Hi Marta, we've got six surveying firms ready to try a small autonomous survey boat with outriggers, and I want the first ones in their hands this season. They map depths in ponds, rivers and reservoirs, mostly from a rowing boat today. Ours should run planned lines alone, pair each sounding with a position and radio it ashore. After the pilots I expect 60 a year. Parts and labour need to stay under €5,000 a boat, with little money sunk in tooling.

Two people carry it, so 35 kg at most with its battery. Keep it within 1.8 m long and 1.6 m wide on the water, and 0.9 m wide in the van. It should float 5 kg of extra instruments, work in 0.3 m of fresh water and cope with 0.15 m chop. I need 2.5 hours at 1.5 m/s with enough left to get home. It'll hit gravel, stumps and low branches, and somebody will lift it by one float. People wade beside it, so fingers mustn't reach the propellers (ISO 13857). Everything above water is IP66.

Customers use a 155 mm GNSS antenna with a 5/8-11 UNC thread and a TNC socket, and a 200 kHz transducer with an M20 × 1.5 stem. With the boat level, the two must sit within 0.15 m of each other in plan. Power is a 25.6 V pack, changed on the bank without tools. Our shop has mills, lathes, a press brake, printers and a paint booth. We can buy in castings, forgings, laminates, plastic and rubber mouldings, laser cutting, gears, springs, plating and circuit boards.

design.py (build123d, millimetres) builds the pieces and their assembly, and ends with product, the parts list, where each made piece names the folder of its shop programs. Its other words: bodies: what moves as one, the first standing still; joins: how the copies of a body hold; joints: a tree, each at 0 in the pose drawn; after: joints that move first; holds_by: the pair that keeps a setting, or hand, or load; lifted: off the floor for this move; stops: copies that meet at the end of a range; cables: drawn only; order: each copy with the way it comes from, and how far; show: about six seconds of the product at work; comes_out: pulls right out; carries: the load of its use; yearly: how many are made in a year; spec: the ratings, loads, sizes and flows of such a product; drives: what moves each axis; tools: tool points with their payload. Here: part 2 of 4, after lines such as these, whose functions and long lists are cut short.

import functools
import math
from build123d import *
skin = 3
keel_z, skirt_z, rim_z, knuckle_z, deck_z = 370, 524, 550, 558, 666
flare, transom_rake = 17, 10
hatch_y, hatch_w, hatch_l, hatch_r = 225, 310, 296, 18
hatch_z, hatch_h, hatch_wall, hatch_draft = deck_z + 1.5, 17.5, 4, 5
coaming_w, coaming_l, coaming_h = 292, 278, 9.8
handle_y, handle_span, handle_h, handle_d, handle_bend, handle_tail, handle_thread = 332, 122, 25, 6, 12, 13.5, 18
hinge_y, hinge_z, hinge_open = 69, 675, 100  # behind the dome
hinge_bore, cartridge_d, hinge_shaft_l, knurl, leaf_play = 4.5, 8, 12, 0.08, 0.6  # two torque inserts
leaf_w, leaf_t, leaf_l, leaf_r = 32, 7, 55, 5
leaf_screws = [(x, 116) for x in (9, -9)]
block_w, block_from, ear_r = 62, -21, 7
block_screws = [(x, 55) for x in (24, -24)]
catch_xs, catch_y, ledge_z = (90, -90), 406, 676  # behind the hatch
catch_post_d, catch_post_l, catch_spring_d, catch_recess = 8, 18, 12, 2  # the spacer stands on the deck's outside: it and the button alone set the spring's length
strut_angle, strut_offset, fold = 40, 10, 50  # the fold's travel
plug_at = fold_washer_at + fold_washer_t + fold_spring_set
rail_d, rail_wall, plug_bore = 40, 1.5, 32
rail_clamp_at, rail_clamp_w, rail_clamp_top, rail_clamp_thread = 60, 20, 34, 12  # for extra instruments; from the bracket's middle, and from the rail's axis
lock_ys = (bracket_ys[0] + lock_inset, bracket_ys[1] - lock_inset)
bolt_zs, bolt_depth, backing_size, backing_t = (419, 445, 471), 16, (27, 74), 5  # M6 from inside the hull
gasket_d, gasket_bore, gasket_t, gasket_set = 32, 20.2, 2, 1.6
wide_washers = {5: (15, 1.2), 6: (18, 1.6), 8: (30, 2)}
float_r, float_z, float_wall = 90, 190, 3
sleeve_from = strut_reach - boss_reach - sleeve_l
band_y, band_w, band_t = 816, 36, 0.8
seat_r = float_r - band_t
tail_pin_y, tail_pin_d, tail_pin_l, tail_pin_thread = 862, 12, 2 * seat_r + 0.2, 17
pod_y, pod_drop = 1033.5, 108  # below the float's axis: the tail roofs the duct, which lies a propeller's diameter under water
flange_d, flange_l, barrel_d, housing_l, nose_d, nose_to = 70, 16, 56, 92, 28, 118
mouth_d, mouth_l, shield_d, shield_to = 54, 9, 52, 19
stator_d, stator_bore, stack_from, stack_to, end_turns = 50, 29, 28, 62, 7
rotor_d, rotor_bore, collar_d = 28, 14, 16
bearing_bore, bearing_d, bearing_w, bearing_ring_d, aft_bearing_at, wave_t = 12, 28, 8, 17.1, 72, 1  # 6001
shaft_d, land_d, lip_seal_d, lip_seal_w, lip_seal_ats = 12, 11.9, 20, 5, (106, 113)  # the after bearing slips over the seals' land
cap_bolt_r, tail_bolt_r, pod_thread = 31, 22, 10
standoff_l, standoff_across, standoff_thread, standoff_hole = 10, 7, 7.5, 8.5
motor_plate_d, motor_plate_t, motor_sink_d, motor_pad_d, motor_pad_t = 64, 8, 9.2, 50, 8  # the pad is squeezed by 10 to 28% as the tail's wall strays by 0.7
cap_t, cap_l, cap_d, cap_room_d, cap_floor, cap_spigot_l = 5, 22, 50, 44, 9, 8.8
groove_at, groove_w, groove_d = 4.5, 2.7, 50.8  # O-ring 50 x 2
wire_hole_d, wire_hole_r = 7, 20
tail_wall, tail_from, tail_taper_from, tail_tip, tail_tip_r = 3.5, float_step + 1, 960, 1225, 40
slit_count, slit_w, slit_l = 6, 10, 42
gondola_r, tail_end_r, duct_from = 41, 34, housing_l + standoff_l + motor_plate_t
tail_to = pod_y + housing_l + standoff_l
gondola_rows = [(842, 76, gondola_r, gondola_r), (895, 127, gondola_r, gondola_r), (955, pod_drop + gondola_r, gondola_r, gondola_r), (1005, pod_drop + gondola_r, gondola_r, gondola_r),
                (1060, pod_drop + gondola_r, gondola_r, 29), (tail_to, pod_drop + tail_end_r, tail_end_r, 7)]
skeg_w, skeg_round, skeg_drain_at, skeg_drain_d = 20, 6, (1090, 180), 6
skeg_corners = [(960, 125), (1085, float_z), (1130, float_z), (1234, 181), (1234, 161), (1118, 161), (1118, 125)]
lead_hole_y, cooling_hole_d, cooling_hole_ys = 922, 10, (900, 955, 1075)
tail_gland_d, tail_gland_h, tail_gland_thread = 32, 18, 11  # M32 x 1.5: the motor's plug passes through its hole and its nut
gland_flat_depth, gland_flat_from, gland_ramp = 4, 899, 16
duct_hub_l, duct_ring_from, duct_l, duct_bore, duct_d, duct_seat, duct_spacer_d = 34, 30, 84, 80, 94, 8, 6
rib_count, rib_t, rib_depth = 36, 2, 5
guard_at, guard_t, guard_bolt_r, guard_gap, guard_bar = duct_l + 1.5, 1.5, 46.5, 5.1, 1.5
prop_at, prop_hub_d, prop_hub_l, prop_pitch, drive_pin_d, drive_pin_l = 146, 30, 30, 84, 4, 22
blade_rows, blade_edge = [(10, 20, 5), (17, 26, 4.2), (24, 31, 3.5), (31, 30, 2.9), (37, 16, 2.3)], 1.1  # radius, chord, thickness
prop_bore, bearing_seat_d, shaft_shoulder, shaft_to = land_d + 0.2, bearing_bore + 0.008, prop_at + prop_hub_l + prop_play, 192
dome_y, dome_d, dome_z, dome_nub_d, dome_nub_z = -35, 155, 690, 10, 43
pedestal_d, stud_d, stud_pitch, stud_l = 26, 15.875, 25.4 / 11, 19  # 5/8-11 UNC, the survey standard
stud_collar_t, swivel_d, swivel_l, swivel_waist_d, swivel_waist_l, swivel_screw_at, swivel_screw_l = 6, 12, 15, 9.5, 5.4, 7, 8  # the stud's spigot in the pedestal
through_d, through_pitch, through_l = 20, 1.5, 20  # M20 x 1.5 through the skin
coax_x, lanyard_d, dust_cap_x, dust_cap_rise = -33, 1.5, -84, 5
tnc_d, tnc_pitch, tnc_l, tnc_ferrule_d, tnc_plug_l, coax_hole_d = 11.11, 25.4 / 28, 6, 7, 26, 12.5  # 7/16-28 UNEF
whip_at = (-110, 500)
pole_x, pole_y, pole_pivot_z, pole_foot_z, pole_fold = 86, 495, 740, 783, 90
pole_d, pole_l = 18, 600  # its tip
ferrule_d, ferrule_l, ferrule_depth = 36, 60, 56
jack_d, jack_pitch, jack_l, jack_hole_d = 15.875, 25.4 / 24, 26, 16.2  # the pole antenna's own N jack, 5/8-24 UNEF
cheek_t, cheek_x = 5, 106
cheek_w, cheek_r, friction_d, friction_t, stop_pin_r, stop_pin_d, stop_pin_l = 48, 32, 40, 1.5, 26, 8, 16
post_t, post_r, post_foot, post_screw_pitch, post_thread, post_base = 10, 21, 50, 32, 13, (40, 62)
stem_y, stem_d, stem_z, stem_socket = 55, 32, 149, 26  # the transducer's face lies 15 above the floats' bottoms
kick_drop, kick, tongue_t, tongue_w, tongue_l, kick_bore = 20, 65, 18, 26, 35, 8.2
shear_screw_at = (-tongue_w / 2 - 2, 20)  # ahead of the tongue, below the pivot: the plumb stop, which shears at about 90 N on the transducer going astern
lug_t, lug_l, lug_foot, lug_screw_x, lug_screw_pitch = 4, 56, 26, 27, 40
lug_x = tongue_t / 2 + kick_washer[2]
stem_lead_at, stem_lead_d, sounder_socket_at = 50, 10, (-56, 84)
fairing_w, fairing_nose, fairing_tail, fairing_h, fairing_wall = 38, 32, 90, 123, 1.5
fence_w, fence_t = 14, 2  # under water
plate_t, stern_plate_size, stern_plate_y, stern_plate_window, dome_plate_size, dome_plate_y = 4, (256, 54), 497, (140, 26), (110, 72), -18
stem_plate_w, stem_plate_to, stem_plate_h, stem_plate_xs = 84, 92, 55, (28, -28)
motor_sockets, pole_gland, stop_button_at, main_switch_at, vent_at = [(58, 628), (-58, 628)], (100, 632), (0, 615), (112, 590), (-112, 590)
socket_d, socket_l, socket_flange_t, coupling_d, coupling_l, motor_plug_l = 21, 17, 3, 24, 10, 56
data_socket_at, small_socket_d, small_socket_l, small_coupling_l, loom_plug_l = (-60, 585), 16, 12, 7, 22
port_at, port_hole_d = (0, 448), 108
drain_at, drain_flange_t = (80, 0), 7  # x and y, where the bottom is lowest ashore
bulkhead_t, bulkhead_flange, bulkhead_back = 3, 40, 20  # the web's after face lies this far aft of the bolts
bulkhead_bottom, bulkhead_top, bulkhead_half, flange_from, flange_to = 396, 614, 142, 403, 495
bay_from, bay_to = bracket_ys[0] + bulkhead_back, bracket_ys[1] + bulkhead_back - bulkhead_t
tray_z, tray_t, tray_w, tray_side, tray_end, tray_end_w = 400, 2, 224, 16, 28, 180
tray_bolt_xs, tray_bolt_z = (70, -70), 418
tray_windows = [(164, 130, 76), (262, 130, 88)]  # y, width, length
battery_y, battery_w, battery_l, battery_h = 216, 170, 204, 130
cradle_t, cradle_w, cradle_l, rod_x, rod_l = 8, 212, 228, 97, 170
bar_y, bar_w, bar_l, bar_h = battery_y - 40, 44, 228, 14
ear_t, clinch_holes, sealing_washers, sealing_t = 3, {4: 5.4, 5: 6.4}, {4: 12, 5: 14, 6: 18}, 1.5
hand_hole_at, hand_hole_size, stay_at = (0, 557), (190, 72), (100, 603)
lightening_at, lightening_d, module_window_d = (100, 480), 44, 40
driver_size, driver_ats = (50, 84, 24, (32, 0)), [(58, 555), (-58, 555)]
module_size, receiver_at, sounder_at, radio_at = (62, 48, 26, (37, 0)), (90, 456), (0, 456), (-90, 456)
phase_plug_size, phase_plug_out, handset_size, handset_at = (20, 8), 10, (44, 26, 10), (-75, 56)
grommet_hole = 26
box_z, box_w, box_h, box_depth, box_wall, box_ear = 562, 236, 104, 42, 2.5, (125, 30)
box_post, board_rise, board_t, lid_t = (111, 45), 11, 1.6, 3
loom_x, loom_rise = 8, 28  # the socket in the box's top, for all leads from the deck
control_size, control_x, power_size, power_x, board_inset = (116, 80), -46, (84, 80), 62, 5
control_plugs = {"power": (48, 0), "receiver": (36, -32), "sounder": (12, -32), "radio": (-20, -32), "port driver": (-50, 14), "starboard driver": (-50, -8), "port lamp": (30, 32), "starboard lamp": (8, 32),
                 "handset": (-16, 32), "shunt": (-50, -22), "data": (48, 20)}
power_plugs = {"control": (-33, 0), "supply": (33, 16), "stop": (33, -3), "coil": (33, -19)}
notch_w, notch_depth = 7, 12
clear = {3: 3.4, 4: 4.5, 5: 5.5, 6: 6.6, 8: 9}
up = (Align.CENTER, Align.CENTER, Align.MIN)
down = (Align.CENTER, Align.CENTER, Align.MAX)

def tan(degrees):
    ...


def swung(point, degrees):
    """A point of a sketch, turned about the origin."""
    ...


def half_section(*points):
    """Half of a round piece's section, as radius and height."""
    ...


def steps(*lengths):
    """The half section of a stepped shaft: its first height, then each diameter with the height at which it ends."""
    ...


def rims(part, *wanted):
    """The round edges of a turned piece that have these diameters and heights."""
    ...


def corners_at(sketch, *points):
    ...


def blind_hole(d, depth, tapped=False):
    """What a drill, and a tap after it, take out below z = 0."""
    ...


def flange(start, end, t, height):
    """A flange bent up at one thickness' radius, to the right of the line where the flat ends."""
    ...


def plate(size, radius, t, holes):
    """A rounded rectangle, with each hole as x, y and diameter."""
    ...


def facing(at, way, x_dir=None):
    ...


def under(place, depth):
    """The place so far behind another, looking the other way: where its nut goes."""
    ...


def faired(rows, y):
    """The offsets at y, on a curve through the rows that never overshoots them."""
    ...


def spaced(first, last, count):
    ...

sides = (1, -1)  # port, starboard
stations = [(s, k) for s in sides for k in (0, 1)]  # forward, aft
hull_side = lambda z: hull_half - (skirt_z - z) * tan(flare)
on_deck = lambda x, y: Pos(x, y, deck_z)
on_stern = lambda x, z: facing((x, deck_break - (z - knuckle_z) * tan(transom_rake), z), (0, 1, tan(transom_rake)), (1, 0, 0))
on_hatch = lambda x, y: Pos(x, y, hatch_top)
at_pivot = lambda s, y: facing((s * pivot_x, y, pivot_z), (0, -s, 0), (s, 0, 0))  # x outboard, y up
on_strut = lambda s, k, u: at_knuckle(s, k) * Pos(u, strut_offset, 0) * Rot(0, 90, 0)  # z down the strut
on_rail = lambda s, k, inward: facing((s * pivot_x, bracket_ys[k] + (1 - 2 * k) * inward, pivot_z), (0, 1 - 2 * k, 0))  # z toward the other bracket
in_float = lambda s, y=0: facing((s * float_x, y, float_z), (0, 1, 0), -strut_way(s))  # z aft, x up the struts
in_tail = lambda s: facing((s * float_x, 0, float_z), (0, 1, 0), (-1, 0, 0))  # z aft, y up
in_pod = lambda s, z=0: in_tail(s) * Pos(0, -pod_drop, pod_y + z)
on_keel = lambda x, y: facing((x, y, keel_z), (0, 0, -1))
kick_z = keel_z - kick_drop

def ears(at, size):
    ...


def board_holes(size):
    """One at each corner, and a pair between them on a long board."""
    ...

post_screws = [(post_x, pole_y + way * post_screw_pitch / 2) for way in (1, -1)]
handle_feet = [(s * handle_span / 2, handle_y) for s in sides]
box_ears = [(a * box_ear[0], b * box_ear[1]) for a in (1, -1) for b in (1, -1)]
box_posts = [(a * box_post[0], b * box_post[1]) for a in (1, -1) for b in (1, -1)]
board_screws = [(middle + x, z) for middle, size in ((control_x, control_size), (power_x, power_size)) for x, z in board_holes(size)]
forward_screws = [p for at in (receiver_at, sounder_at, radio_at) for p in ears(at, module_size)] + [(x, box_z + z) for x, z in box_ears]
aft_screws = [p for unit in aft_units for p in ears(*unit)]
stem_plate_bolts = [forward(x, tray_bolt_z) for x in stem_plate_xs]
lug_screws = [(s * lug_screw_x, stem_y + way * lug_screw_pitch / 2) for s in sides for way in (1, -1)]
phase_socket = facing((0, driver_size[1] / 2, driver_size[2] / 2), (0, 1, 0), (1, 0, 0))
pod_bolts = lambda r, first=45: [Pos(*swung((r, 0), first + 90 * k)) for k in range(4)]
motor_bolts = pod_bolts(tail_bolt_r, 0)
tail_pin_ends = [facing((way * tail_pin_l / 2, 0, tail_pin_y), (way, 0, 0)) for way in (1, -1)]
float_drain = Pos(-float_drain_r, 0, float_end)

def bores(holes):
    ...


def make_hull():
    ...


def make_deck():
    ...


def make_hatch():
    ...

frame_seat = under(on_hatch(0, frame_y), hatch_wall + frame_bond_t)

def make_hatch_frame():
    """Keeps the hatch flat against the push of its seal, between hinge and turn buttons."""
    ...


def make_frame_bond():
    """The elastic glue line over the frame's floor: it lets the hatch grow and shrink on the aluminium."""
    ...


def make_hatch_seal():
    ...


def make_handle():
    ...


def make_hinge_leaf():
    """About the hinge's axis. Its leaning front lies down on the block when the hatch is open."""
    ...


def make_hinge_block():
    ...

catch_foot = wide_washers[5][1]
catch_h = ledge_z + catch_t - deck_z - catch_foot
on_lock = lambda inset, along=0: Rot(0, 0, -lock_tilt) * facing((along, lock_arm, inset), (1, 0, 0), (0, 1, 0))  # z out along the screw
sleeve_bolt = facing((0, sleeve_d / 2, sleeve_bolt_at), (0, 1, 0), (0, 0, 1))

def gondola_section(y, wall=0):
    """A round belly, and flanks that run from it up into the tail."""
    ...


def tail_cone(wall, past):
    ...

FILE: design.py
def gondola(wall):
    with BuildPart(mode=Mode.PRIVATE) as body:
        loft([gondola_section(y, wall) for y in spaced(gondola_rows[0][0], tail_to - wall, 13)])
        fillet(body.faces().sort_by(Axis.Z)[-1].edges().sort_by(Axis.Y)[:-1], 5 - wall)
    return body.part


def skeg(wall):
    with BuildPart(mode=Mode.PRIVATE) as body:
        with BuildSketch(Plane.YZ) as side:
            Polygon(*[(-depth, y) for y, depth in skeg_corners[::-1]], align=None)
            fillet(side.vertices(), skeg_round + 2)
            if wall:
                offset(amount=-wall)
        extrude(amount=skeg_w / 2 - wall, both=True)
        fillet(body.edges().group_by(Axis.X)[0] + body.edges().group_by(Axis.X)[-1], skeg_round - wall)
    return body.part


gland_turns = (strut_angle, 180 - strut_angle)  # inboard on the port tail, and on the starboard one


def gland_flat(wall):
    """What is left off the tail, so that a gland and its nut sit on flats."""
    r, start, rise = seat_r - gland_flat_depth - wall, gland_flat_from - wall * tan(gland_ramp / 2), 2 * gland_flat_depth
    with BuildPart(mode=Mode.PRIVATE) as waste:
        extrude(half_section((r, start), (r + rise, start - rise / tan(gland_ramp)), (r + rise, tail_tip), (r, tail_tip)), seat_r, both=True)
    return waste.part


@functools.cache
def tail_body(wall=0, past=0):
    """Along z, with y up; with a wall, the room inside. It runs past the mouth, where the moulding is cut open."""
    with BuildPart(mode=Mode.PRIVATE) as body:
        add(gondola(wall))
        add(skeg(wall))
        fillet(body.edges(Select.NEW), 2 + wall)
        add(tail_cone(wall, past))
        fillet(body.edges(Select.NEW), 4 + wall)
        add([Rot(0, 0, turn) * gland_flat(wall) for turn in gland_turns], mode=Mode.SUBTRACT)
    return body.part


def on_tail(y, turn):
    return Rot(0, 0, turn) * facing((seat_r, 0, y), (1, 0, 0))


def on_gondola(y, turn):
    outward = Vector(1, 0, 0).rotate(Axis.Z, turn)
    here, further = (Vector(0, r - belly, at) + outward * r for at in (y, y + 1) for belly, r, _ in [faired(gondola_rows, at)])
    return facing(here, outward - Vector(0, 0, outward.dot(further - here)))


tail_end = Pos(0, -pod_drop, tail_to)
gland_seats = [on_tail(lead_hole_y, turn) * Pos(0, 0, -gland_flat_depth) for turn in gland_turns]
# one tail serves both sides: the spare holes for the pin let the air out, and that for the lead is plugged
tail_holes = [(tail_end, nose_d + 0.5), *((tail_end * p, standoff_hole) for p in motor_bolts), *((seat, tail_gland_d + 0.5) for seat in gland_seats),
              *((on_tail(tail_pin_y, turn + way * strut_angle), tail_pin_d + 0.2) for turn in (0, 180) for way in (1, -1)),
              *((on_gondola(y, -90), cooling_hole_d) for y in cooling_hole_ys[:2]), *((on_gondola(cooling_hole_ys[2], turn), cooling_hole_d) for turn in (-45, -135)),
              *((facing((s * skeg_w / 2, -skeg_drain_at[1], skeg_drain_at[0]), (s, 0, 0)), skeg_drain_d) for s in sides)]


def make_tail():
    """A flooded fairing, whose slit mouth the band draws down on the float. The motor hangs on the gondola's end wall and is cooled through the holes; the skeg takes the ground."""
    with BuildPart() as tail:
        add(tail_body())
        add(tail_body(tail_wall, 3), mode=Mode.SUBTRACT)
        with Locations((0, 0, tail_from)):
            with PolarLocations(seat_r, slit_count):
                Box(4 * tail_wall, slit_w, 2 * slit_l, mode=Mode.SUBTRACT)
        add(bores(tail_holes), mode=Mode.SUBTRACT)
    return tail.part


def make_motor_plate():
    """Screwed to the motor's standoffs, it lies on the moulded outside of the tail's end wall and carries the duct: the wall has no part in the blades' tip gap."""
    with BuildPart() as disc:
        Cylinder(motor_plate_d / 2, motor_plate_t, align=up)
        Hole(nose_d / 2 + 0.25)
        with Locations(*[Pos(0, 0, motor_plate_t) * p for p in motor_bolts]):
            CounterSinkHole(clear[4] / 2, motor_sink_d / 2, counter_sink_angle=90)
        with Locations(*pod_bolts(tail_bolt_r)):
            Hole(2)
    return disc.part


def make_motor_pad():
    """Between the motor and the free inside of the end wall; its 0.6 kN keeps the motor plate on the wall."""
    with BuildPart() as pad:
        with BuildSketch():
            Circle(motor_pad_d / 2)
            Circle(nose_d / 2, mode=Mode.SUBTRACT)
            with PolarLocations(tail_bolt_r + 5, len(motor_bolts)):
                SlotCenterToCenter(10, standoff_hole, mode=Mode.SUBTRACT)
        extrude(amount=motor_pad_t)
    return pad.part


def make_duct():
    """Four vanes carry the nozzle."""
    r, rim = duct_bore / 2, duct_d / 2
    with BuildPart() as duct:
        revolve(half_section((0, 0), (tail_end_r - 2, 0), (tail_end_r - 4, 4), (prop_hub_d / 2 + 2, duct_hub_l - 12), (prop_hub_d / 2, duct_hub_l), (0, duct_hub_l)), Axis.Z)
        with BuildSketch(Plane.XZ):
            with BuildLine():
                Line((r, duct_ring_from + 14), (r, duct_l))
                RadiusArc((r, duct_l), (r + 3, duct_l), 1.5)
                ThreePointArc((r + 3, duct_l), (rim - 1.4, duct_ring_from + 26), (rim, duct_ring_from + 3))
                RadiusArc((rim, duct_ring_from + 3), (rim - 6, duct_ring_from + 3), 3)
                TangentArc((r, duct_ring_from + 14), (rim - 6, duct_ring_from + 3), tangent=(0, -1))
            make_face()
        revolve(axis=Axis.Z)
        for turn in range(0, 360, 90):
            with BuildSketch(Plane.XZ.rotated((0, 0, turn))):
                Polygon((14, 2), (28, 2), (rim - 3, duct_ring_from + 3), (rim - 4, duct_ring_from + 12), (r - 2, duct_ring_from + 10), (14, duct_hub_l - 1), align=None)
            extrude(amount=1.5, both=True)
        for k in range(rib_count):
            with BuildSketch(Plane.XZ.rotated((0, 0, 360 * k / rib_count))):
                Polygon((tail_end_r - 1 - rib_depth, 0), (tail_end_r - 1, 0), (rim - 4, duct_ring_from - 12), (rim - 1, duct_ring_from + 3), (rim - rib_depth, duct_ring_from + 3),
                        (rim - 4 - rib_depth, duct_ring_from - 12), align=None)
            extrude(amount=rib_t / 2, both=True)
        # a hoop ties the ribs halfway, so that a finger doesn't spread them
        revolve(half_section((rim - 8, duct_ring_from - 13), (rim - 5, duct_ring_from - 13), (rim - 5, duct_ring_from - 11), (rim - 8, duct_ring_from - 11)), Axis.Z)
        with Locations(*[Pos(0, 0, guard_at) * p for p in pod_bolts(guard_bolt_r)]):
            Cylinder(4.5, 16, align=down)
            Hole(1.15, 10)
        Hole(nose_d / 2 + 0.3, nose_to - duct_from + 1)
        Hole(drive_pin_l / 2 + 1.5)  # comes off over the drive pin
        with Locations(*[Pos(0, 0, duct_hub_l) * p for p in pod_bolts(tail_bolt_r)]):
            CounterBoreHole(duct_spacer_d / 2 + 0.2, 4.8, duct_hub_l - duct_seat)
    return duct.part


def make_guard():
    """Over the duct's outlet: closed over the hub, with slots under 6 wide and more than 10 from blades, nut and shaft, as ISO 13857 asks."""
    r = duct_bore / 2
    with BuildSketch() as windows:
        for k in range(4):
            Circle(r - k * (guard_gap + guard_bar))
            Circle(r - k * (guard_gap + guard_bar) - guard_gap, mode=Mode.SUBTRACT)
        for turn in (45, -45):
            Rectangle(duct_d, guard_bar + 1, rotation=turn, mode=Mode.SUBTRACT)
    with BuildPart() as guard:
        with BuildSketch():
            Circle(r + 4)
            add(windows.sketch, mode=Mode.SUBTRACT)
            with Locations(*pod_bolts(guard_bolt_r)):
                Circle(4.5)
                Circle(clear[3] / 2, mode=Mode.SUBTRACT)
        extrude(amount=guard_t)
    return guard.part


def make_propeller():
    with BuildPart() as blade:
        for radius, chord, thickness in blade_rows:
            with BuildSketch(Plane((radius, 0, prop_hub_l / 2 + 2), x_dir=(0, 2 * math.pi * radius, prop_pitch), z_dir=(1, 0, 0))):
                with BuildLine():
                    back = ThreePointArc((-chord / 2, blade_edge / 2), (0, thickness / 2), (chord / 2, blade_edge / 2))
                    face = ThreePointArc((chord / 2, -blade_edge / 2), (0, -thickness / 2), (-chord / 2, -blade_edge / 2))
                    Line(back @ 1, face @ 0)
                    Line(face @ 1, back @ 0)
                make_face()
        loft()
    with BuildPart() as propeller:
        Cylinder(prop_hub_d / 2, prop_hub_l, align=up)
        with PolarLocations(0, 3):
            add(blade.part)
        Hole(prop_bore / 2)
        chamfer(rims(propeller, (prop_bore, 0)), 0.5)
        Box(drive_pin_l + 1, drive_pin_d + 0.5, 3 * drive_pin_d, mode=Mode.SUBTRACT)
    return propeller.part


def make_mirrored_propeller():
    with BuildPart() as propeller:
        add(make_propeller())
        mirror(about=Plane.XZ, mode=Mode.REPLACE)
    return propeller.part


wave_to = aft_bearing_at + bearing_w + wave_t


def make_motor_housing():
    with BuildPart() as housing:
        revolve(steps(0, (flange_d, flange_l), (barrel_d, housing_l), (nose_d, nose_to)), Axis.Z)
        revolve(steps(0, (mouth_d, mouth_l), (shield_d, shield_to), (stator_d + 0.06, stack_to), (stator_d - 2, aft_bearing_at), (bearing_d + 0.01, wave_to),
                      (bearing_d - 5, wave_to + 2), (shaft_d + 1, lip_seal_ats[0]), (lip_seal_d, nose_to)), Axis.Z, mode=Mode.SUBTRACT)
        chamfer(rims(housing, (flange_d, 0), (flange_d, flange_l), (barrel_d, housing_l), (nose_d, nose_to), (mouth_d, 0), (shield_d, mouth_l), (bearing_d + 0.01, aft_bearing_at), (lip_seal_d, nose_to)), 0.5)
        with Locations(*[p * Rot(180, 0, 0) for p in pod_bolts(cap_bolt_r)], *[Pos(0, 0, housing_l) * p for p in motor_bolts]):
            add(blind_hole(4, pod_thread, tapped=True), mode=Mode.SUBTRACT)
    return housing.part


wire_holes = [swung((wire_hole_r, 0), 120 * k) for k in range(3)]


def make_end_shield():
    length = shield_to - mouth_l
    with BuildPart() as shield:
        Cylinder(shield_d / 2 + 0.02, length, align=up)
        revolve(steps(0, (bearing_d - 5, length - bearing_w), (bearing_d + 0.01, length)), Axis.Z, mode=Mode.SUBTRACT)
        chamfer(rims(shield, (shield_d + 0.04, length), (bearing_d + 0.01, length)), 0.4)
        with Locations(*wire_holes):
            Hole(wire_hole_d / 2)
    return shield.part


def make_motor_cap():
    spigot = mouth_d - 0.08
    with BuildPart() as cap:
        revolve(steps(-cap_l, (cap_d, -cap_t), (flange_d, 0), (spigot, groove_at - groove_w / 2), (groove_d, groove_at + groove_w / 2), (spigot, cap_spigot_l)), Axis.Z)
        revolve(steps(-cap_l, (16, cap_floor - cap_l), (cap_room_d, mouth_l)), Axis.Z, mode=Mode.SUBTRACT)  # M16 x 1.5 for the gland
        chamfer(rims(cap, (cap_d, -cap_l), (flange_d, -cap_t), (spigot, cap_spigot_l)), 0.8)
        with Locations(*pod_bolts(cap_bolt_r)):
            Hole(clear[4] / 2)
    return cap.part


drive_pin_at = prop_at + drive_pin_d


def make_shaft(seat=bearing_seat_d, land=land_d):
    """The bearing seats and the seals' land come off the lathe larger, and are ground to these sizes."""
    start = shield_to - bearing_w
    with BuildPart() as shaft:
        revolve(steps(start, (seat, shield_to), (rotor_bore - 0.04, stack_to), (collar_d, aft_bearing_at), (seat, aft_bearing_at + bearing_w), (land, shaft_shoulder), (8, shaft_to)), Axis.Z)
        chamfer(rims(shaft, (seat, start)), 0.4 + (seat - bearing_seat_d) / 2)
        chamfer(rims(shaft, (land, shaft_shoulder)), 0.4 + (land - land_d) / 2)
        chamfer(rims(shaft, (rotor_bore - 0.04, shield_to)), 0.4)
        chamfer(rims(shaft, (8, shaft_to)), 0.9)
        with Locations(facing((0, 0, drive_pin_at), (1, 0, 0))):
            Hole(drive_pin_d / 2 - 0.01)
    return shaft.part


# ================================================================ antenna mounts and sounder stem
pedestal_h = dome_z - stud_collar_t - deck_z - gasket_set
swivel_screw = facing((0, pedestal_d / 2, pedestal_h - swivel_screw_at), (0, 1, 0))
swivel_waist = (-swivel_screw_at - swivel_waist_l / 2, -swivel_screw_at + swivel_waist_l / 2)
stud_relief_d, stud_relief = 12.8, (stud_collar_t, stud_collar_t + 4)
stud_tommy, stud_tommy_depth, tommy_d = facing((0, pedestal_d / 2, stud_collar_t / 2), (0, 1, 0)), 7, 3.2
stem_l = kick_z - stem_z - gasket_set


def make_pedestal():
    with BuildPart() as pedestal:
        revolve(steps(-through_l, (through_d, 0), (gasket_d, 3), (pedestal_d, pedestal_h)), Axis.Z)
        with Locations((0, 0, pedestal_h)):
            Hole(swivel_d / 2, swivel_l + 1)
        chamfer(rims(pedestal, (through_d, -through_l), (gasket_d, 3), (pedestal_d, pedestal_h), (swivel_d, pedestal_h)), 1)
        with Locations(swivel_screw):
            Hole(2.5, pedestal_d / 2 - 3)
    return pedestal.part


def make_dome_stud():
    """Screwed home in the dome with a pin. It drops into the pedestal at whatever angle brings the dome's socket over its plug, and a set screw locks it in the waist."""
    spigot = swivel_d - 0.08
    with BuildPart() as stud:
        revolve(steps(-swivel_l, (spigot, swivel_waist[0]), (swivel_waist_d, swivel_waist[1]), (spigot, 0), (pedestal_d, stud_collar_t), (stud_relief_d, stud_relief[1]), (stud_d, stud_collar_t + stud_l)), Axis.Z)
        chamfer(rims(stud, (spigot, -swivel_l)), 1)
        chamfer(rims(stud, (pedestal_d, 0), (pedestal_d, stud_collar_t)), 0.4)
        chamfer(rims(stud, (stud_d, stud_collar_t + stud_l)), 1.5)
        with Locations(stud_tommy):
            add(blind_hole(tommy_d, stud_tommy_depth), mode=Mode.SUBTRACT)
    return stud.part


stem_bore_depth = round(stem_l - stem_lead_at + stem_lead_d - 2)
stem_lead_hole = facing((stem_d / 2, 0, stem_lead_at), (1, 0, 0))


def stem_side():
    """Seen along the pivot: the tongue, and the bar below it."""
    with BuildSketch(Plane.YZ) as side:
        Circle(tongue_w / 2)
        Rectangle(tongue_w, tongue_l, align=(Align.CENTER, Align.MIN))
        with Locations((0, tongue_l)):
            Rectangle(2 * stem_d, stem_l, align=(Align.CENTER, Align.MIN))
        fillet(corners_at(side, *[(way * tongue_w / 2, tongue_l) for way in (1, -1)]), 6.2)
    return side.sketch


def stem_turning():
    with BuildPart(mode=Mode.PRIVATE) as bar:
        revolve(steps(-tongue_w / 2 - 1, (stem_d, stem_l)), Axis.Z)
        with Locations((0, 0, stem_l)):
            add(blind_hole(through_d - through_pitch, stem_bore_depth), mode=Mode.SUBTRACT)
            Hole(through_d / 2, stem_socket)
        chamfer(rims(bar, (stem_d, stem_l)), 1)
    return bar.part


def make_sounder_stem():
    """From its pivot. The tongue keeps the fairing fore and aft, and lets the stem kick up when it strikes."""
    with BuildPart() as stem:
        add(stem_turning())
        extrude(stem_side(), stem_d, both=True, mode=Mode.INTERSECT)
        with Locations(*[(s * (tongue_t + stem_d) / 2, 0, tongue_l) for s in sides]):
            Box(stem_d, 2 * stem_d, 2 * tongue_l, align=down, mode=Mode.SUBTRACT)
        with Locations(Rot(0, 90, 0)):
            Hole(kick_bore / 2)
        with Locations(stem_lead_hole):
            Hole(stem_lead_d / 2, stem_d / 2)
    return stem.part


lug_flat = kick_drop - 2 * lug_t
lug_bend = ((lug_l / 2, lug_flat), (-lug_l / 2, lug_flat), lug_foot)
lug_stops = [(way * shear_screw_at[0], -shear_screw_at[1]) for way in (1, -1)]
lug_holes = [(Pos(0, 0, lug_t), kick_bore), *((Pos(*p, lug_t), 4.1) for p in lug_stops),
             *((facing((way * lug_screw_pitch / 2, kick_drop, lug_screw_x - lug_x), (0, 1, 0)), clear[5]) for way in (1, -1))]


def lug_web():
    half, low = lug_stops[1][0] + 7, lug_stops[1][1] - 7
    with BuildSketch() as web:
        Polygon((-half, low), (half, low), (lug_l / 2, 0), *lug_bend[:2], (-lug_l / 2, 0), align=None)
        fillet(web.vertices().group_by(Axis.Y)[0], 7)
    return web.sketch


def make_stem_lug():
    """About the stem's pivot; one shape serves both sides."""
    with BuildPart() as lug:
        extrude(lug_web(), lug_t, dir=(0, 0, 1))
        add(flange(*lug_bend[:2], lug_t, lug_foot))
        for place, d in lug_holes:
            with Locations(place):
                Hole(d / 2, lug_t + 1)
    return lug.part


def fairing_section(inset=0):
    """A streamline about the stem's axis, with its tail toward +y."""
    half, nose = fairing_w / 2 - inset, fairing_nose - inset
    edge, tail = max(1 - inset, 0.5), fairing_tail - 2 * max(inset, 0)
    with BuildSketch() as section:
        with BuildLine():
            EllipticalCenterArc((0, 0), half, nose, start_angle=180, arc_size=180)
            for s in sides:
                TangentArc((s * half, 0), (s * edge, tail), tangent=(0, 1))
            ThreePointArc((edge, tail), (0, tail + 0.65 * edge), (-edge, tail))
        make_face()
    return section.sketch


def fairing_body(inset=0):
    """Its upper after corner is cut to a heel, which lies on the hull's bottom when the stem has kicked up."""
    end = 3 * fence_t * bool(inset)
    with BuildPart(mode=Mode.PRIVATE) as body:
        extrude(Pos(0, 0, end) * fairing_section(inset), fairing_h - 2 * end, dir=(0, 0, 1))
        split(bisect_by=Plane((0, 0, kick_z - stem_z), z_dir=(0, *swung((0, 1), -kick))).offset(kick_drop - 2 * inset), keep=Keep.BOTTOM)
    return body.part


def make_stem_fairing():
    """It leaves no hollow in the water behind the stem, and the fence at its foot keeps air from the transducer's face."""
    with BuildPart() as fairing:
        add(fairing_body())
        extrude(fairing_section(-fence_w), fence_t, dir=(0, 0, 1))
        add(fairing_body(fairing_wall), mode=Mode.SUBTRACT)
        Hole(stem_d / 2 + 0.2)
        chamfer(rims(fairing, (stem_d + 0.4, fairing_h)), 0.8)
        with Locations((0, fairing_tail * 0.7)):
            Hole(3)
    return fairing.part


stem_plate_from = bay_from - bulkhead_t + plate_t
stem_plate_bend = ((-stem_plate_w / 2, stem_plate_from), (stem_plate_w / 2, stem_plate_from), stem_plate_h)
stem_plate_holes = [*((Pos(*p, plate_t), clear[6]) for p in lug_screws), *((Pos(0, 0, -keel_z - skin) * under(place, bulkhead_t + plate_t), clinch_holes[5]) for place in stem_plate_bolts)]


def stem_plate_floor():
    with BuildSketch() as floor:
        with Locations((0, stem_plate_from)):
            Rectangle(stem_plate_w, stem_plate_to - stem_plate_from, align=(Align.CENTER, Align.MIN))
        fillet(floor.vertices().group_by(Axis.Y)[-1], 10)
    return floor.sketch


def make_stem_plate():
    """Takes the lugs' screws in blind nuts, and carries their load up into the forward bulkhead."""
    with BuildPart() as knee:
        extrude(stem_plate_floor(), plate_t, dir=(0, 0, 1))
        add(flange(*stem_plate_bend[:2], plate_t, stem_plate_h))
        for place, d in stem_plate_holes:
            with Locations(place):
                Hole(d / 2, plate_t + 1)
    return knee.part


def make_dome_plate():
    return plate(dome_plate_size, 12, plate_t, [(0, dome_y - dome_plate_y, 20.5), (coax_x, dome_y - dome_plate_y, coax_hole_d + 6)])


def make_stern_plate():
    """Backs the whip and the pole's post."""
    with BuildPart() as backing:
        add(plate(stern_plate_size, 8, plate_t, [(whip_at[0], whip_at[1] - stern_plate_y, 16.5), *((x, y - stern_plate_y, clear[5]) for x, y in post_screws)]))
        with BuildSketch():
            SlotOverall(*stern_plate_window)
        extrude(amount=plate_t, mode=Mode.SUBTRACT)
    return backing.part


def make_post_base():
    return plate(post_base, 10, plate_t, [(0, y - pole_y, clear[5]) for _, y in post_screws])


post_h = pole_pivot_z - deck_z - plate_t
post_holes = [facing((way * post_screw_pitch / 2, -post_h, post_t / 2), (0, -1, 0)) for way in (1, -1)]
stop_pin_at = (0, -stop_pin_r)


def post_outline():
    with BuildSketch() as outline:
        Circle(post_r)
        Polygon((-post_r, 0), (-post_foot / 2, -post_h), (post_foot / 2, -post_h), (post_r, 0), align=None)
    return outline.sketch


def make_pole_post():
    with BuildPart() as post:
        extrude(post_outline(), post_t, dir=(0, 0, 1))
        Hole(3.1)
        with Locations(stop_pin_at):
            Hole(stop_pin_d / 2 - 0.015)
        with Locations(*post_holes):
            add(blind_hole(5, post_thread + 2, tapped=True), mode=Mode.SUBTRACT)
    return post.part


cheek_flat = pole_foot_z - 2 * cheek_t - pole_pivot_z
cheek_reach = cheek_x - pole_x + ferrule_d / 2


def cheek_web():
    """About the pole's pivot. The notch's ends are the stops: upright, and laid aft."""
    with BuildSketch(mode=Mode.PRIVATE) as notch:
        with Locations((stop_pin_d / 2, stop_pin_d / 2)):
            Rectangle(2 * cheek_r, 2 * cheek_r, align=Align.MAX)
        Circle(stop_pin_r - stop_pin_d / 2 - 1, mode=Mode.SUBTRACT)
    with BuildSketch() as web:
        Circle(cheek_r)
        Rectangle(cheek_w, cheek_flat, align=(Align.CENTER, Align.MIN))
        add(notch.sketch, mode=Mode.SUBTRACT)
    return web.sketch


pole_hole = facing((0, cheek_flat + 2 * cheek_t, cheek_x - pole_x), (0, 1, 0))


def make_pole_bracket():
    with BuildPart() as bracket:
        extrude(cheek_web(), cheek_t, dir=(0, 0, 1))
        add(flange((cheek_w / 2, cheek_flat), (-cheek_w / 2, cheek_flat), cheek_t, cheek_reach))
        Hole(3, cheek_t)
        with Locations(pole_hole):
            Hole(jack_hole_d / 2, cheek_t + 1)
    return bracket.part


def make_friction_washer():
    return make_ring(6.4, friction_d, friction_t)


def make_pole_socket():
    """The antenna's jack passes through its floor and the bracket, and the jack's nut clamps all three."""
    with BuildPart() as socket:
        Cylinder(ferrule_d / 2, ferrule_l, align=up)
        with Locations((0, 0, ferrule_l)):
            Hole(pole_d / 2 + 0.1, ferrule_depth)
        Hole(jack_hole_d / 2)
        chamfer(rims(socket, (pole_d + 0.2, ferrule_l), (ferrule_d, 0)), 0.7)
        chamfer(rims(socket, (ferrule_d, ferrule_l)), 2)
    return socket.part


# ================================================================ inside the hull
def bulkhead_edge(z):
    """Where the web's flat ends, so that the flange lies on the hull's inside."""
    return tuple(Vector(hull_side(z), z) - Vector(1, -tan(flare)).normalized() * (skin + 2 * bulkhead_t))[:2]


def bulkhead_web(screws):
    low, high = bulkhead_edge(flange_from), bulkhead_edge(flange_to)
    half = [(low[0] - 16, bulkhead_bottom), (low[0] - 4, low[1]), low, high, (high[0] - 5, high[1] + 1.5), (bulkhead_half, high[1] + 28), (bulkhead_half, bulkhead_top)]
    with BuildSketch() as web:
        Polygon(*half, *[(-x, z) for x, z in half[::-1]], align=None)
        fillet(corners_at(web, *[(s * x, z) for s in sides for x, z in (half[0], half[5], half[6])]), 10)
        with Locations(*screws):
            Circle(clinch_holes[4] / 2, mode=Mode.SUBTRACT)
        with Locations(*[(x, tray_bolt_z) for x in tray_bolt_xs]):
            Circle(clinch_holes[5] / 2, mode=Mode.SUBTRACT)
    return web.sketch


def forward_web():
    """With the electronics box off, a hand reaches the bow's nuts and bolts through it."""
    with BuildSketch() as web:
        add(bulkhead_web(forward_screws))
        with Locations(hand_hole_at):
            SlotOverall(*hand_hole_size, mode=Mode.SUBTRACT)
        with Locations(receiver_at, radio_at):
            Circle(module_window_d / 2, mode=Mode.SUBTRACT)
        with Locations(*[(x, tray_bolt_z) for x in stem_plate_xs]):
            Circle(clear[6] / 2, mode=Mode.SUBTRACT)
    return web.sketch


def aft_web():
    with BuildSketch() as web:
        add(bulkhead_web(aft_screws))
        with Locations(stay_at):
            Circle(2.5, mode=Mode.SUBTRACT)
        with Locations(lightening_at):
            Circle(lightening_d / 2, mode=Mode.SUBTRACT)
    return web.sketch


bulkhead_bends = [(bulkhead_edge(flange_from), bulkhead_edge(flange_to)), tuple((-x, z) for x, z in (bulkhead_edge(flange_to), bulkhead_edge(flange_from)))]
bulkhead_holes = [facing((s * hull_side(z), z, bulkhead_back), (s, -tan(flare), 0)) * Pos(0, 0, -skin) for s in sides for z in bolt_zs]

def bulkhead(web):
    with BuildPart() as plate:
        extrude(web, bulkhead_t, dir=(0, 0, 1))
        for start, end in bulkhead_bends:
            add(flange(start, end, bulkhead_t, bulkhead_flange))
        with Locations(*bulkhead_holes):
            Hole(clear[6] / 2, bulkhead_t + 1)
    return plate.part


def make_forward_bulkhead():
    return bulkhead(forward_web())


def make_aft_bulkhead():
    return bulkhead(aft_web())


tray_y = (bay_from + bay_to) / 2
tray_flat = (tray_w / 2 - 2 * tray_t, (bay_to - bay_from) / 2 - 2 * tray_t)
tray_bends = [*(((s * tray_flat[0], -s * (tray_flat[1] - 12)), (s * tray_flat[0], s * (tray_flat[1] - 12)), tray_side) for s in sides),
              *(((s * tray_end_w / 2, s * tray_flat[1]), (-s * tray_end_w / 2, s * tray_flat[1]), tray_end) for s in sides)]
tray_holes = [facing((x, s * (bay_to - bay_from) / 2, tray_bolt_z - tray_z), (0, s, 0)) for s, xs in ((1, tray_bolt_xs), (-1, tray_bolt_xs + stem_plate_xs)) for x in xs]


def tray_floor():
    with BuildSketch() as floor:
        Rectangle(2 * tray_flat[0], 2 * tray_flat[1] - 24)
        Rectangle(tray_end_w, 2 * tray_flat[1])
        for y, width, length in tray_windows:
            with Locations((0, y - tray_y)):
                RectangleRounded(width, length, 12, mode=Mode.SUBTRACT)
        with Locations((sounder_socket_at[0], sounder_socket_at[1] - tray_y)):
            Circle(grommet_hole / 2, mode=Mode.SUBTRACT)
        with Locations(*[(s * rod_x, bar_y - tray_y) for s in sides]):
            Circle(clear[6] / 2, mode=Mode.SUBTRACT)
    return floor.sketch


def make_battery_tray():
    with BuildPart() as tray:
        extrude(tray_floor(), tray_t, dir=(0, 0, 1))
        for start, end, height in tray_bends:
            add(flange(start, end, tray_t, height))
        with Locations(*tray_holes):
            Hole(clear[5] / 2, tray_t + 1)
    return tray.part


def make_battery_cradle():
    with BuildPart() as cradle:
        with BuildSketch():
            RectangleRounded(cradle_w, cradle_l, 12)
            RectangleRounded(battery_w + 1, battery_l + 1, 6, mode=Mode.SUBTRACT)
            with Locations(*[(s * rod_x, bar_y - battery_y) for s in sides]):
                Circle(clear[6] / 2, mode=Mode.SUBTRACT)
        extrude(amount=cradle_t)
    return cradle.part


bar_bends = [((s * bar_l / 2, s * (bar_w / 2 - 2 * tray_t)), (-s * bar_l / 2, s * (bar_w / 2 - 2 * tray_t)), bar_h) for s in sides]


def bar_floor():
    with BuildSketch() as floor:
        Rectangle(bar_l, bar_w - 4 * tray_t)
        with Locations(*[(s * rod_x, 0) for s in sides]):
            Circle(3.5, mode=Mode.SUBTRACT)
    return floor.sketch


def make_battery_bar():
    with BuildPart() as bar:
        extrude(bar_floor(), tray_t, dir=(0, 0, 1))
        for start, end, height in bar_bends:
            add(flange(start, end, tray_t, height))
    return bar.part


def make_electronics_box():
    """Seen from the bay, so that its x runs to starboard. It is wired and shut on the bench: the hull's leads lie in notches of the rim, and the deck's end at the socket in its top."""
    with BuildPart() as box:
        with BuildSketch():
            RectangleRounded(box_w, box_h, 7)
        extrude(amount=box_depth)
        offset(amount=-box_wall, openings=box.faces().sort_by(Axis.Z)[-1])
        with BuildSketch():
            with Locations(*[(x - math.copysign(5.5, x), z) for x, z in box_ears]):
                SlotOverall(25, 14)
            RectangleRounded(box_w - 2, box_h - 2, 7, mode=Mode.SUBTRACT)
            with Locations(*box_ears):
                Circle(clear[4] / 2, mode=Mode.SUBTRACT)
        extrude(amount=ear_t)
        for places, radius, height in ((box_posts, 5.5, box_depth), ([(-x, z) for x, z in board_screws], 3.5, board_rise)):
            with Locations(*places):
                Cylinder(radius, height, align=up)
            with Locations(*[(x, z, height) for x, z in places]):
                Hole(1.15, min(height - 2, 12))
        with Locations(*[(-control_x - x, math.copysign(box_h / 2, z), box_depth) for x, z in (control_plugs[k] for k in ("receiver", "sounder", "radio"))],
                       *[(box_w / 2, control_plugs[k][1], box_depth) for k in ("port driver", "starboard driver", "shunt")], *[(-box_w / 2, power_plugs[k][1], box_depth) for k in ("supply", "coil")]):
            Box(notch_w, notch_w, 2 * notch_depth, mode=Mode.SUBTRACT)
        with Locations(facing((-loom_x, box_h / 2, loom_rise), (0, 1, 0))):
            Hole(small_socket_d / 2 + 0.3, box_wall + 1)
    return box.part


def make_box_lid():
    return plate((box_w, box_h), 7, lid_t, [(*p, clear[3]) for p in box_posts])


def make_control_board():
    return plate(control_size, 3, board_t, [(*p, 3.2) for p in board_holes(control_size)])


def make_power_board():
    return plate(power_size, 3, board_t, [(*p, 3.2) for p in board_holes(power_size)])


# ================================================================ standard parts
def make_ring(bore, d, t):
    with BuildPart() as ring:
        Cylinder(d / 2, t, align=up)
        Hole(bore / 2)
    return ring.part


def hexagon(across, z=0):
    with BuildSketch(Plane.XY.offset(z)) as section:
        RegularPolygon(across / 2, 6, major_radius=False)
    return section.sketch


def make_screw(kind, d, length):
    """ISO 4762 cap, ISO 7380 button, ISO 10642 countersunk, ISO 4026 set screw, or pan head for plastics."""
    cap, button, r = {4: 3.5, 5: 4.25, 6: 5}.get(d), {4: 3.8, 5: 4.75, 6: 5.25, 8: 7}.get(d), d / 2
    head, top = {"cap": lambda: ([(r, 0), (cap, 0), (cap, 0.9 * d), (cap - 0.1 * d, d)], d),
                 "button": lambda: ([(r, 0), (button, 0), (button, 0.08 * d), (0.9 * button, 0.22 * d), (0.66 * button, 0.43 * d), (0.42 * button, 0.55 * d)], 0.55 * d),
                 "countersunk": lambda: ([(r, -0.62 * d), (1.12 * d, 0)], 0),
                 "set": lambda: ([(r, 0)], 0),
                 "pan": lambda: ([(r, 0), (2.75, 0), (2.75, 1.4), (1.8, 2.4)], 2.4)}[kind]()
    with BuildPart() as screw:
        revolve(half_section((0, -length), (0.4 * d, -length), (r, 0.1 * d - length), *head, (0, top)), Axis.Z)
        extrude(hexagon({"cap": 0.8, "set": 0.5}.get(kind, 0.62) * d, top), -0.35 * d, mode=Mode.SUBTRACT)
    return screw.part


def make_cam_lever():
    """On an M6 stud; the lever lies shut toward +x."""
    with BuildPart() as lever:
        revolve(steps(-40, (6, 0), (13, 3)), Axis.Z)
        with BuildSketch(Plane.XZ) as side:
            Polygon((0, 10), (18, 7), (36, 7), (36, 10.5), (19, 11), (2, 15), align=None)
            fillet(side.vertices().group_by(Axis.X)[-1], 1.5)
            with Locations((0, 9)):
                Circle(6.5)
        extrude(amount=5.5, both=True)
    return lever.part


def make_disc_spring(bore, d, t, height):
    """As it sits, with its rim on z = 0."""
    with BuildPart() as spring:
        revolve(half_section((bore / 2, height - t), (d / 2 - 0.6, 0), (d / 2, 0), (d / 2, t), (bore / 2 + 0.6, height), (bore / 2, height)), Axis.Z)
    return spring.part


def make_standoff():
    with BuildPart() as standoff:
        extrude(hexagon(standoff_across), standoff_l)
        Cylinder(2, standoff_thread, align=down)
        with Locations((0, 0, standoff_l)):
            Hole(2, standoff_thread)
    return standoff.part


def make_nut(d, across, height, overall=0):
    """A hexagon nut; with an overall height, one with a nylon insert."""
    with BuildPart() as nut:
        extrude(hexagon(across), height)
        revolve(half_section((0, 0), (across / 2, 0), (across * 0.6, across * 0.06), (across * 0.6, height - across * 0.06), (across / 2, height), (0, height)), Axis.Z, mode=Mode.INTERSECT)
        if overall:
            with Locations((0, 0, height)):
                Cone(0.47 * across, 0.4 * across, overall - height, align=up)
        Hole(d / 2)
    return nut.part


def make_wing_nut():
    with BuildPart() as nut:
        Cone(6, 4.8, 7.8, align=up)
        with BuildSketch(Plane.XZ):
            Polygon((-5, 2.8), (5, 2.8), (15, 11), (15, 13.8), (10, 15.6), (4, 7.8), (-4, 7.8), (-10, 15.6), (-15, 13.8), (-15, 11), align=None)
        extrude(amount=1.2, both=True)
        Hole(3)
    return nut.part


def make_turned(*lengths, bore=0):
    """Rods, pins, studs and clinch nuts."""
    with BuildPart() as part:
        revolve(steps(*lengths), Axis.Z)
        if bore:
            Hole(bore / 2)
    return part.part


def make_dowel(d, length):
    with BuildPart() as dowel:
        Cylinder(d / 2, length, align=up)
        chamfer(dowel.edges().filter_by(GeomType.CIRCLE), 0.1 * d)
    return dowel.part


def make_gland(d, across, height, cable):
    with BuildPart() as gland:
        revolve(half_section((0, -8), (d / 2, -8), (d / 2, 0), (0.4 * across, 0), (0.4 * across, 5.5), (0.555 * across, 5.5), (0.555 * across, height - 6), (0.4 * across, height), (0, height)), Axis.Z)
        extrude(hexagon(across), 3.5)
        Hole(cable / 2)
    return gland.part


def make_o_ring():
    with BuildPart() as ring:
        Torus(26, 1)
    return ring.part


def make_lip_seal():
    r, rim = shaft_d / 2, lip_seal_d / 2 + 0.05
    with BuildPart() as seal:
        revolve(half_section((r + 0.6, 0), (rim, 0), (rim, lip_seal_w), (rim - 1.5, lip_seal_w), (rim - 1.5, 1.5), (r + 1.8, 1.5), (r + 1.5, lip_seal_w - 0.5), (r + 0.4, lip_seal_w - 0.5), (r - 0.15, lip_seal_w - 1.5)), Axis.Z)
    return seal.part


def make_grommet(hole, sheet, bore, lip=2):
    return make_turned(-sheet - 2, (hole + 2 * lip, -sheet), (hole, 0), (hole + 4, 2), bore=bore)


def make_hinge_cartridge():
    """From the inner face of the block's ear."""
    return make_turned(0, (cartridge_d + knurl, (block_w - leaf_w - leaf_play) / 2), bore=hinge_bore - 0.44)


def make_hinge_shaft():
    return make_turned(-hinge_shaft_l, (hinge_bore + knurl, -0.1), (hinge_bore - 0.5, hinge_shaft_l))


def make_drain_socket():
    """Its spigot ends flush with the hull's floor."""
    with BuildPart() as socket:
        revolve(steps(-skin, (20.3, 0), (32, drain_flange_t)), Axis.Z)
        chamfer(rims(socket, (32, drain_flange_t)), 3)
        Hole(8)
    return socket.part


def make_motor_socket():
    with BuildPart() as socket:
        revolve(steps(-socket_l, (socket_d, 0), (27, socket_flange_t), (coupling_d, socket_flange_t + coupling_l)), Axis.Z)
        with Locations((0, 0, socket_flange_t + coupling_l)):
            Hole(9, coupling_l - 1)
        with Locations((0, 8.5, socket_flange_t)):
            Box(2.6, 3, coupling_l, align=up)  # key
    return socket.part


def make_small_socket(d, coupling, length):
    return make_turned(-small_socket_l, (d, 0), (d + 5, socket_flange_t), (coupling, socket_flange_t + length))


def make_small_plug(length):
    """A plug or a cap, from the socket's flange."""
    with BuildPart() as plug:
        Cylinder(small_socket_d / 2 + 2, length, align=up)
        chamfer(plug.edges().filter_by(GeomType.CIRCLE), 0.8)
        Hole(small_socket_d / 2, small_coupling_l)
    return plug.part


def make_split_gland():
    with BuildPart() as gland:
        revolve(steps(-tail_gland_thread, (tail_gland_d, 0), (34, tail_gland_h)), Axis.Z)
        chamfer(rims(gland, (34, tail_gland_h)), 6)
        extrude(hexagon(36), 5)
        Hole(5)
    return gland.part


def make_blanking_plug():
    with BuildPart() as plug:
        revolve(steps(-tail_gland_thread, (tail_gland_d, 0), (38, 3)), Axis.Z)
        chamfer(rims(plug, (38, 3)), 1.5)
        with Locations((0, 0, 3)):
            Box(18, 2.5, 4, mode=Mode.SUBTRACT)
    return plug.part


def make_motor_plug():
    """From the socket's flange."""
    with BuildPart() as plug:
        revolve(steps(1, (29.5, 17), (24, 42), (20, motor_plug_l)), Axis.Z)
        chamfer(rims(plug, (29.5, 1), (29.5, 17), (20, motor_plug_l)), 1.5)
        Hole(coupling_d / 2, coupling_l)
        with BuildSketch(Plane.XY.offset(2)):
            Circle(8.8)
            with Locations((0, 8.5)):
                Rectangle(3, 3.4, mode=Mode.SUBTRACT)
        extrude(amount=coupling_l - 2)
    return plug.part


def phase_section(grow=0):
    """Two bevelled corners key the plug."""
    with BuildSketch() as section:
        Rectangle(*(length + grow for length in phase_plug_size))
        chamfer(section.vertices().group_by(Axis.Y)[0], 2)
    return section.sketch


def make_phase_plug():
    with BuildPart() as plug:
        extrude(phase_section(0.04), phase_plug_out, both=True)
    return plug.part


def make_clinch_nut(d, body):
    return make_turned(-0.9, (clinch_holes[d], 0), (body, 2), bore=d)


def make_bonded_nut():
    """Closed at its end, so that no water follows the thread."""
    with BuildPart() as nut:
        revolve(steps(0, (23, 1.2), (9, 14)), Axis.Z)
        Hole(2.5, 12)
    return nut.part


def make_port_ring():
    return make_turned(-14, (port_hole_d - 0.6, 0), (134, 4), bore=100)


def make_port_lid():
    with BuildPart() as lid:
        revolve(steps(-10, (100, 4), (114, 8)), Axis.Z)
        with Locations((0, 0, 8)):
            Hole(40, 14)
        with Locations((0, 0, -6)):
            Box(82, 10, 14, align=up)
    return lid.part


def make_dome_plug():
    with BuildPart() as plug:
        revolve(steps(-tnc_plug_l, (tnc_ferrule_d, -10), (14, 0)), Axis.Z)
        Hole(tnc_d / 2, tnc_l)
    return plug.part


def make_band_clamp():
    with BuildPart() as band:
        Cylinder(float_r, band_w, align=up)
        with Locations(facing((-float_r - 4.5, 0, band_w / 2), (0, 1, 0))):
            Cylinder(5.5, 22)
            extrude(facing((-float_r - 4.5, 0, band_w / 2), (0, 1, 0)) * hexagon(7), 17)
        Hole(float_r - band_t)
    return band.part


def make_instrument_clamp():
    """About the rail's axis, with its boss up."""
    with BuildPart() as clamp:
        Cylinder(rail_d / 2 + 4, rail_clamp_w)
        with Locations(facing((0, rail_clamp_top, 0), (0, 1, 0))):
            Cylinder(7, rail_clamp_top, align=down)
            Hole(3, rail_clamp_thread)
        Hole(rail_d / 2)
    return clamp.part


# ================================================================ bought units
def make_stator():
    with BuildPart() as stator:
        revolve(steps(stack_from - end_turns, (stator_d - 4, stack_from), (stator_d, stack_to), (stator_d - 4, stack_to + end_turns)), Axis.Z)
        revolve(steps(stack_from - end_turns, (stator_bore + 3, stack_from), (stator_bore, stack_to), (stator_bore + 3, stack_to + end_turns)), Axis.Z, mode=Mode.SUBTRACT)
        fillet(stator.edges().group_by(Axis.Z)[0] + stator.edges().group_by(Axis.Z)[-1], 2.5)
    return stator.part


def make_dome():
    r = dome_d / 2
    with BuildPart() as dome:
        with BuildSketch(Plane.XZ):
            with BuildLine():
                Polyline((0, stud_l + 2), (stud_d / 2, stud_l + 2), (stud_d / 2, 0), (22, 0))
                Spline((22, 0), (35, 9), (47, 25), (r - 1.5, 45))
                Polyline((r - 1.5, 45), (r, 46), (r, 51), (r - 2, 52))
                TangentArc((0, 69), (r - 2, 52), tangent=(1, 0))
                Line((0, 69), (0, stud_l + 2))
            make_face()
        revolve(axis=Axis.Z)
        with Locations((coax_x, 0, -tnc_l)):
            Cylinder(tnc_d / 2, 20, align=up)  # TNC socket
        with Locations(facing((-r - 3, 0, dome_nub_z), (1, 0, 0))):
            Cylinder(dome_nub_d / 2, 25, align=up)  # nub under the rim
        fillet(dome.edges().group_by(Axis.X)[0], 2)
    return dome.part


def make_whip():
    with BuildPart() as whip:
        revolve(half_section((0, -18), (8, -18), (8, 0), (30, 0), (30, 6), (27, 12), (17, 26), (15, 28), (15, 42), (9, 50), (8, 56), (8, 345), (5, 358), (1.5, 360), (1.5, 415), (2.5, 417),
                             (2.5, 430), (1.5, 432), (1.5, 600), (3, 602), (3, 608), (0, 610)), Axis.Z)
    return whip.part


def make_pole():
    with BuildPart() as pole:
        revolve(steps(-jack_l, (jack_d, 0), (pole_d, pole_l)), Axis.Z)
        fillet(rims(pole, (pole_d, pole_l)), 5)
        with Locations((0, 0, -jack_l)):
            add(make_ring(3, 8.05, 6), mode=Mode.SUBTRACT)  # round the jack's centre contact
    return pole.part


def make_antenna_plug():
    with BuildPart() as plug:
        revolve(steps(-28, (13, -18), (20, 0)), Axis.Z)
        Hole(jack_d / 2, 10)
        with Locations((0, 0, -10)):
            add(make_ring(7, 8, 6))  # outer contact
    return plug.part


boot_rows = [(0, 0, 9.5), (0, -11, 9.5), (-2, -28, 8.5), (-8, -46, 6)]  # x, height, radius


def make_plug_boot():
    with BuildPart() as boot:
        for bore, mode in ((0, Mode.ADD), (2.5, Mode.SUBTRACT)):
            for x, z, r in boot_rows:
                with BuildSketch(Plane((x, 0, z))):
                    Circle(bore or r)
            loft(ruled=True, mode=mode)
        Hole(5.8, 10)
    return boot.part


def make_star_knob():
    with BuildPart() as knob:
        with BuildSketch(Plane.XY.offset(3)) as star:
            Circle(28)
            with PolarLocations(33, 7):
                Circle(9.5, mode=Mode.SUBTRACT)
            fillet(star.vertices(), 3)
        extrude(amount=17)
        chamfer(knob.edges().group_by(Axis.Z)[-1], 1.5)
        Cylinder(9, 3, align=up)
        Hole(3, 16)
    return knob.part


def make_transducer():
    with BuildPart() as transducer:
        revolve(steps(-stem_socket + 2 - gasket_set, (through_d, 0), (stem_d + 2, 34)), Axis.Z)
        fillet(transducer.edges().sort_by(Axis.Z)[-1], 3)
    return transducer.part


def make_dust_cap():
    with BuildPart() as cap:
        Cylinder(7.5, 16)
        fillet(cap.edges().filter_by(GeomType.CIRCLE), 3)
        Hole(lanyard_d / 2 - 0.04)
    return cap.part


def make_lanyard():
    """In the dome's frame; its eyelet lies round the socket, above the plug."""
    bore, eyelet, height = tnc_d + 0.1, tnc_d + 2, 1.8
    start = (coax_x - tnc_d / 2 - 0.5, height / 2)
    with BuildPart() as lanyard:
        with BuildLine(Plane.XZ) as loop:
            FilletPolyline(start, (-50, height / 2), (-53, 19), (-63, 19), (-67, dust_cap_rise), (dust_cap_x - 7, dust_cap_rise), radius=4.5)
        with BuildSketch(Plane.YZ.offset(start[0])):
            with Locations((0, start[1])):
                Circle(lanyard_d / 2)
        sweep(path=loop.line)
        with Locations((coax_x, 0, 0)):
            add(make_ring(bore, eyelet, height))
    return lanyard.part


def make_lamp():
    with BuildPart() as lamp:
        revolve(steps(-14, (8, 0), (10, 3), (7, 13)), Axis.Z)
        fillet(lamp.edges().sort_by(Axis.Z)[-1], 2.5)
    return lamp.part


def make_stop_button():
    with BuildPart() as button:
        revolve(steps(-36, (20, -12), (22, 0), (30, 6), (18, 13), (38, 24)), Axis.Z)
        fillet(button.edges().sort_by(Axis.Z)[-1], 7)
    return button.part


def make_main_switch():
    with BuildPart() as switch:
        revolve(steps(-skin - 32, (44, -skin), (22, 10), (16, 16)), Axis.Z)
        with Locations((0, 0, 16)):
            Box(19, 6, 16, align=up)
        with Locations(*[(s * 12, 0, -skin - 32) for s in sides]):
            Cylinder(3, 10, align=down)
    return switch.part


def make_panel_plug(d, across):
    """The membrane vent and the drain plug."""
    with BuildPart() as plug:
        revolve(steps(-10, (d, 0), (across - 2, 8)), Axis.Z)
        extrude(hexagon(across), 4)
    return plug.part


def make_battery():
    with BuildPart() as battery:
        with BuildSketch():
            RectangleRounded(battery_w, battery_l, 8)
        extrude(amount=battery_h)
        fillet(battery.edges().group_by(Axis.Z)[-1], 4)
        with Locations((0, 50, battery_h)):
            Box(36, 30, 20, align=up)
        with Locations((0, 65, battery_h + 12)):
            Box(26, 24, 11, mode=Mode.SUBTRACT)
        with BuildSketch(Plane.XZ):  # carrying handle
            with Locations((0, battery_h)):
                RectangleRounded(136, 92, 16)
                RectangleRounded(116, 72, 8, mode=Mode.SUBTRACT)
        extrude(amount=9, both=True)
    return battery.part


def make_battery_plug():
    with BuildPart() as plug:
        Box(26.04, 12, 11.04, align=(Align.CENTER, Align.MAX, Align.CENTER))
        Box(30, 26, 15, align=(Align.CENTER, Align.MIN, Align.CENTER))
    return plug.part


def make_unit(size, sockets, fins=0):
    """A cased unit on two ears, with its studs and sockets as (x, y, diameter) on the front."""
    w, h, depth, ear = size
    with BuildPart() as unit:
        with BuildSketch():
            RectangleRounded(w, h, 3)
        extrude(amount=depth)
        with BuildSketch():
            SlotCenterToCenter(2 * max(ear), 12, rotation=90 * bool(ear[1]))
            with Locations(*ears((0, 0), size)):
                Circle(clear[4] / 2, mode=Mode.SUBTRACT)
        extrude(amount=ear_t)
        if fins:
            with Locations((0, 0, depth)):
                with GridLocations(w / (fins + 1), 0, fins, 1):
                    Box(3, h, 10, mode=Mode.SUBTRACT)
        for x, y, d in sockets:
            with Locations((x, y, depth)):
                Cylinder(d / 2, 8, align=up)
    return unit.part


fuse_studs, bus_studs = [(0, -18, 6), (0, 18, 6)], [(0, -22, 6), (0, 0, 6), (0, 22, 6)]
contactor_studs = [(14, 6, 6), (-14, 6, 6), (0, -12, 8)]
service_studs, driver_sockets = [(0, -11, 4), (0, 11, 4)], [(0, 30, 4)]
drive_fuse_studs, shunt_studs = [(-11, 0, 4), (11, 0, 4)], [(0, -15, 6), (0, 15, 6), (0, 0, 4)]
module_sockets = [(19, 10, 8), (0, -8, 9), (-19, -8, 9)]  # data, then coaxial


def make_motor_driver():
    with BuildPart() as driver:
        add(make_unit(driver_size, driver_sockets, fins=6))
        extrude(phase_socket * phase_section(), phase_plug_out, both=True, mode=Mode.SUBTRACT)
    return driver.part


if __name__ == "__main__":
    cap_screw = lambda d, length: make_screw("cap", d, length)
    button_screw = lambda d, length: make_screw("button", d, length)
    sunk_screw = lambda d, length: make_screw("countersunk", d, length)
    lock_nut = {4: make_nut(4, 7, 3.2, 5), 6: make_nut(6, 10, 5.2, 7), 8: make_nut(8, 13, 6.8, 9.2)}
    wide_washer = {d: make_ring(d + 0.4, *size) for d, size in wide_washers.items()}
    sealing_washer = {d: make_ring(d + 0.2, across, sealing_t) for d, across in sealing_washers.items()}
    wave_washer, tapping_screw = make_ring(6.4, 12, 0.5), make_screw("pan", 2.9, 9.5)
    copies_of = lambda piece, places: [place * piece for place in places]
    raised = lambda places, z: [place * Pos(0, 0, z) for place in places]
    behind = lambda places, depth: [under(place, depth) for place in places]

    rail_ends = [on_rail(s, k, plug_at) for s, k in stations]
    sleeves = [on_strut(s, k, sleeve_from) for s, k in stations]
    cross_bolts = [place * sleeve_bolt for place in sleeves]
    pin_ends = [in_float(s) * end for s in sides for end in tail_pin_ends]
    locks = [at_pivot(s, lock_ys[k]) * on_lock(0) for s, k in stations]
    float_drains = [in_float(s) * float_drain for s in sides]
    tail_glands, tail_blanks = ([in_tail(s) * seat for s, seat in zip(sides, gland_seats[::way])] for way in (1, -1))
    pods = [in_pod(s) for s in sides]
    duct_bolts = [pod * Pos(0, 0, duct_from + duct_seat) * p for pod in pods for p in pod_bolts(tail_bolt_r)]
    standoffs = [pod * Pos(0, 0, housing_l) * p for pod in pods for p in motor_bolts]
    bearings = [in_pod(s, z) for s in sides for z in (shield_to - bearing_w, aft_bearing_at)]
    hinge = Pos(0, hinge_y, hinge_z)
    hinge_ears = [hinge * facing((s * (leaf_w + leaf_play) / 2, 0, 0), (s, 0, 0)) for s in sides]
    catches = [on_deck(x, catch_y) for x in catch_xs]
    catch_seat, catch_top = catch_foot + catch_h - catch_recess, catch_foot + catch_post_l
    lug_bolts, sounder_jack, data_port = [on_keel(*p) for p in lug_screws], on_keel(*sounder_socket_at), on_stern(*data_socket_at)
    rods = [Pos(s * rod_x, bar_y, tray_z) for s in sides]
    feet = [on_hatch(*p) for p in handle_feet]
    leaf_bolts, block_bolts = [on_hatch(*p) for p in leaf_screws], [on_deck(*p) for p in block_screws]
    stern_sockets = [on_stern(*p) for p in motor_sockets]
    dome_foot = on_deck(0, dome_y)

    assembly = Compound(children=[
        Location() * make_hull(),  # Hull-1
        Location() * make_deck(),  # Deck-1
        Pos(0, hatch_y, hatch_z) * make_hatch(),  # Hatch-1
        frame_seat * make_hatch_frame(),  # Hatch frame-1
        frame_seat * make_frame_bond(),  # Frame bond-1
        Pos(0, hatch_y, deck_z + coaming_h) * make_hatch_seal(),  # Hatch seal-1
        on_hatch(0, handle_y) * make_handle(),  # Handle-1
        *copies_of(make_nut(6, 10, 3.2), feet),  # Handle foot
        *copies_of(sealing_washer[6], behind(feet, hatch_wall)),  # Handle washer
        *copies_of(lock_nut[6], behind(feet, hatch_wall + sealing_t)),  # Handle nut
        hinge * make_hinge_block(),  # Hinge block-1
        hinge * make_hinge_leaf(),  # Hinge leaf-1
        *copies_of(make_hinge_cartridge(), hinge_ears),  # Hinge cartridge
        *copies_of(make_hinge_shaft(), hinge_ears),  # Hinge shaft
        *copies_of(sunk_screw(4, 20), raised(leaf_bolts, leaf_t)),  # Leaf screw
        *copies_of(sunk_screw(4, 30), raised(block_bolts, hinge_z + ear_r - deck_z)),  # Block screw
        *copies_of(sealing_washer[4], behind(leaf_bolts, hatch_wall) + behind(block_bolts, skin)),  # Hinge washer
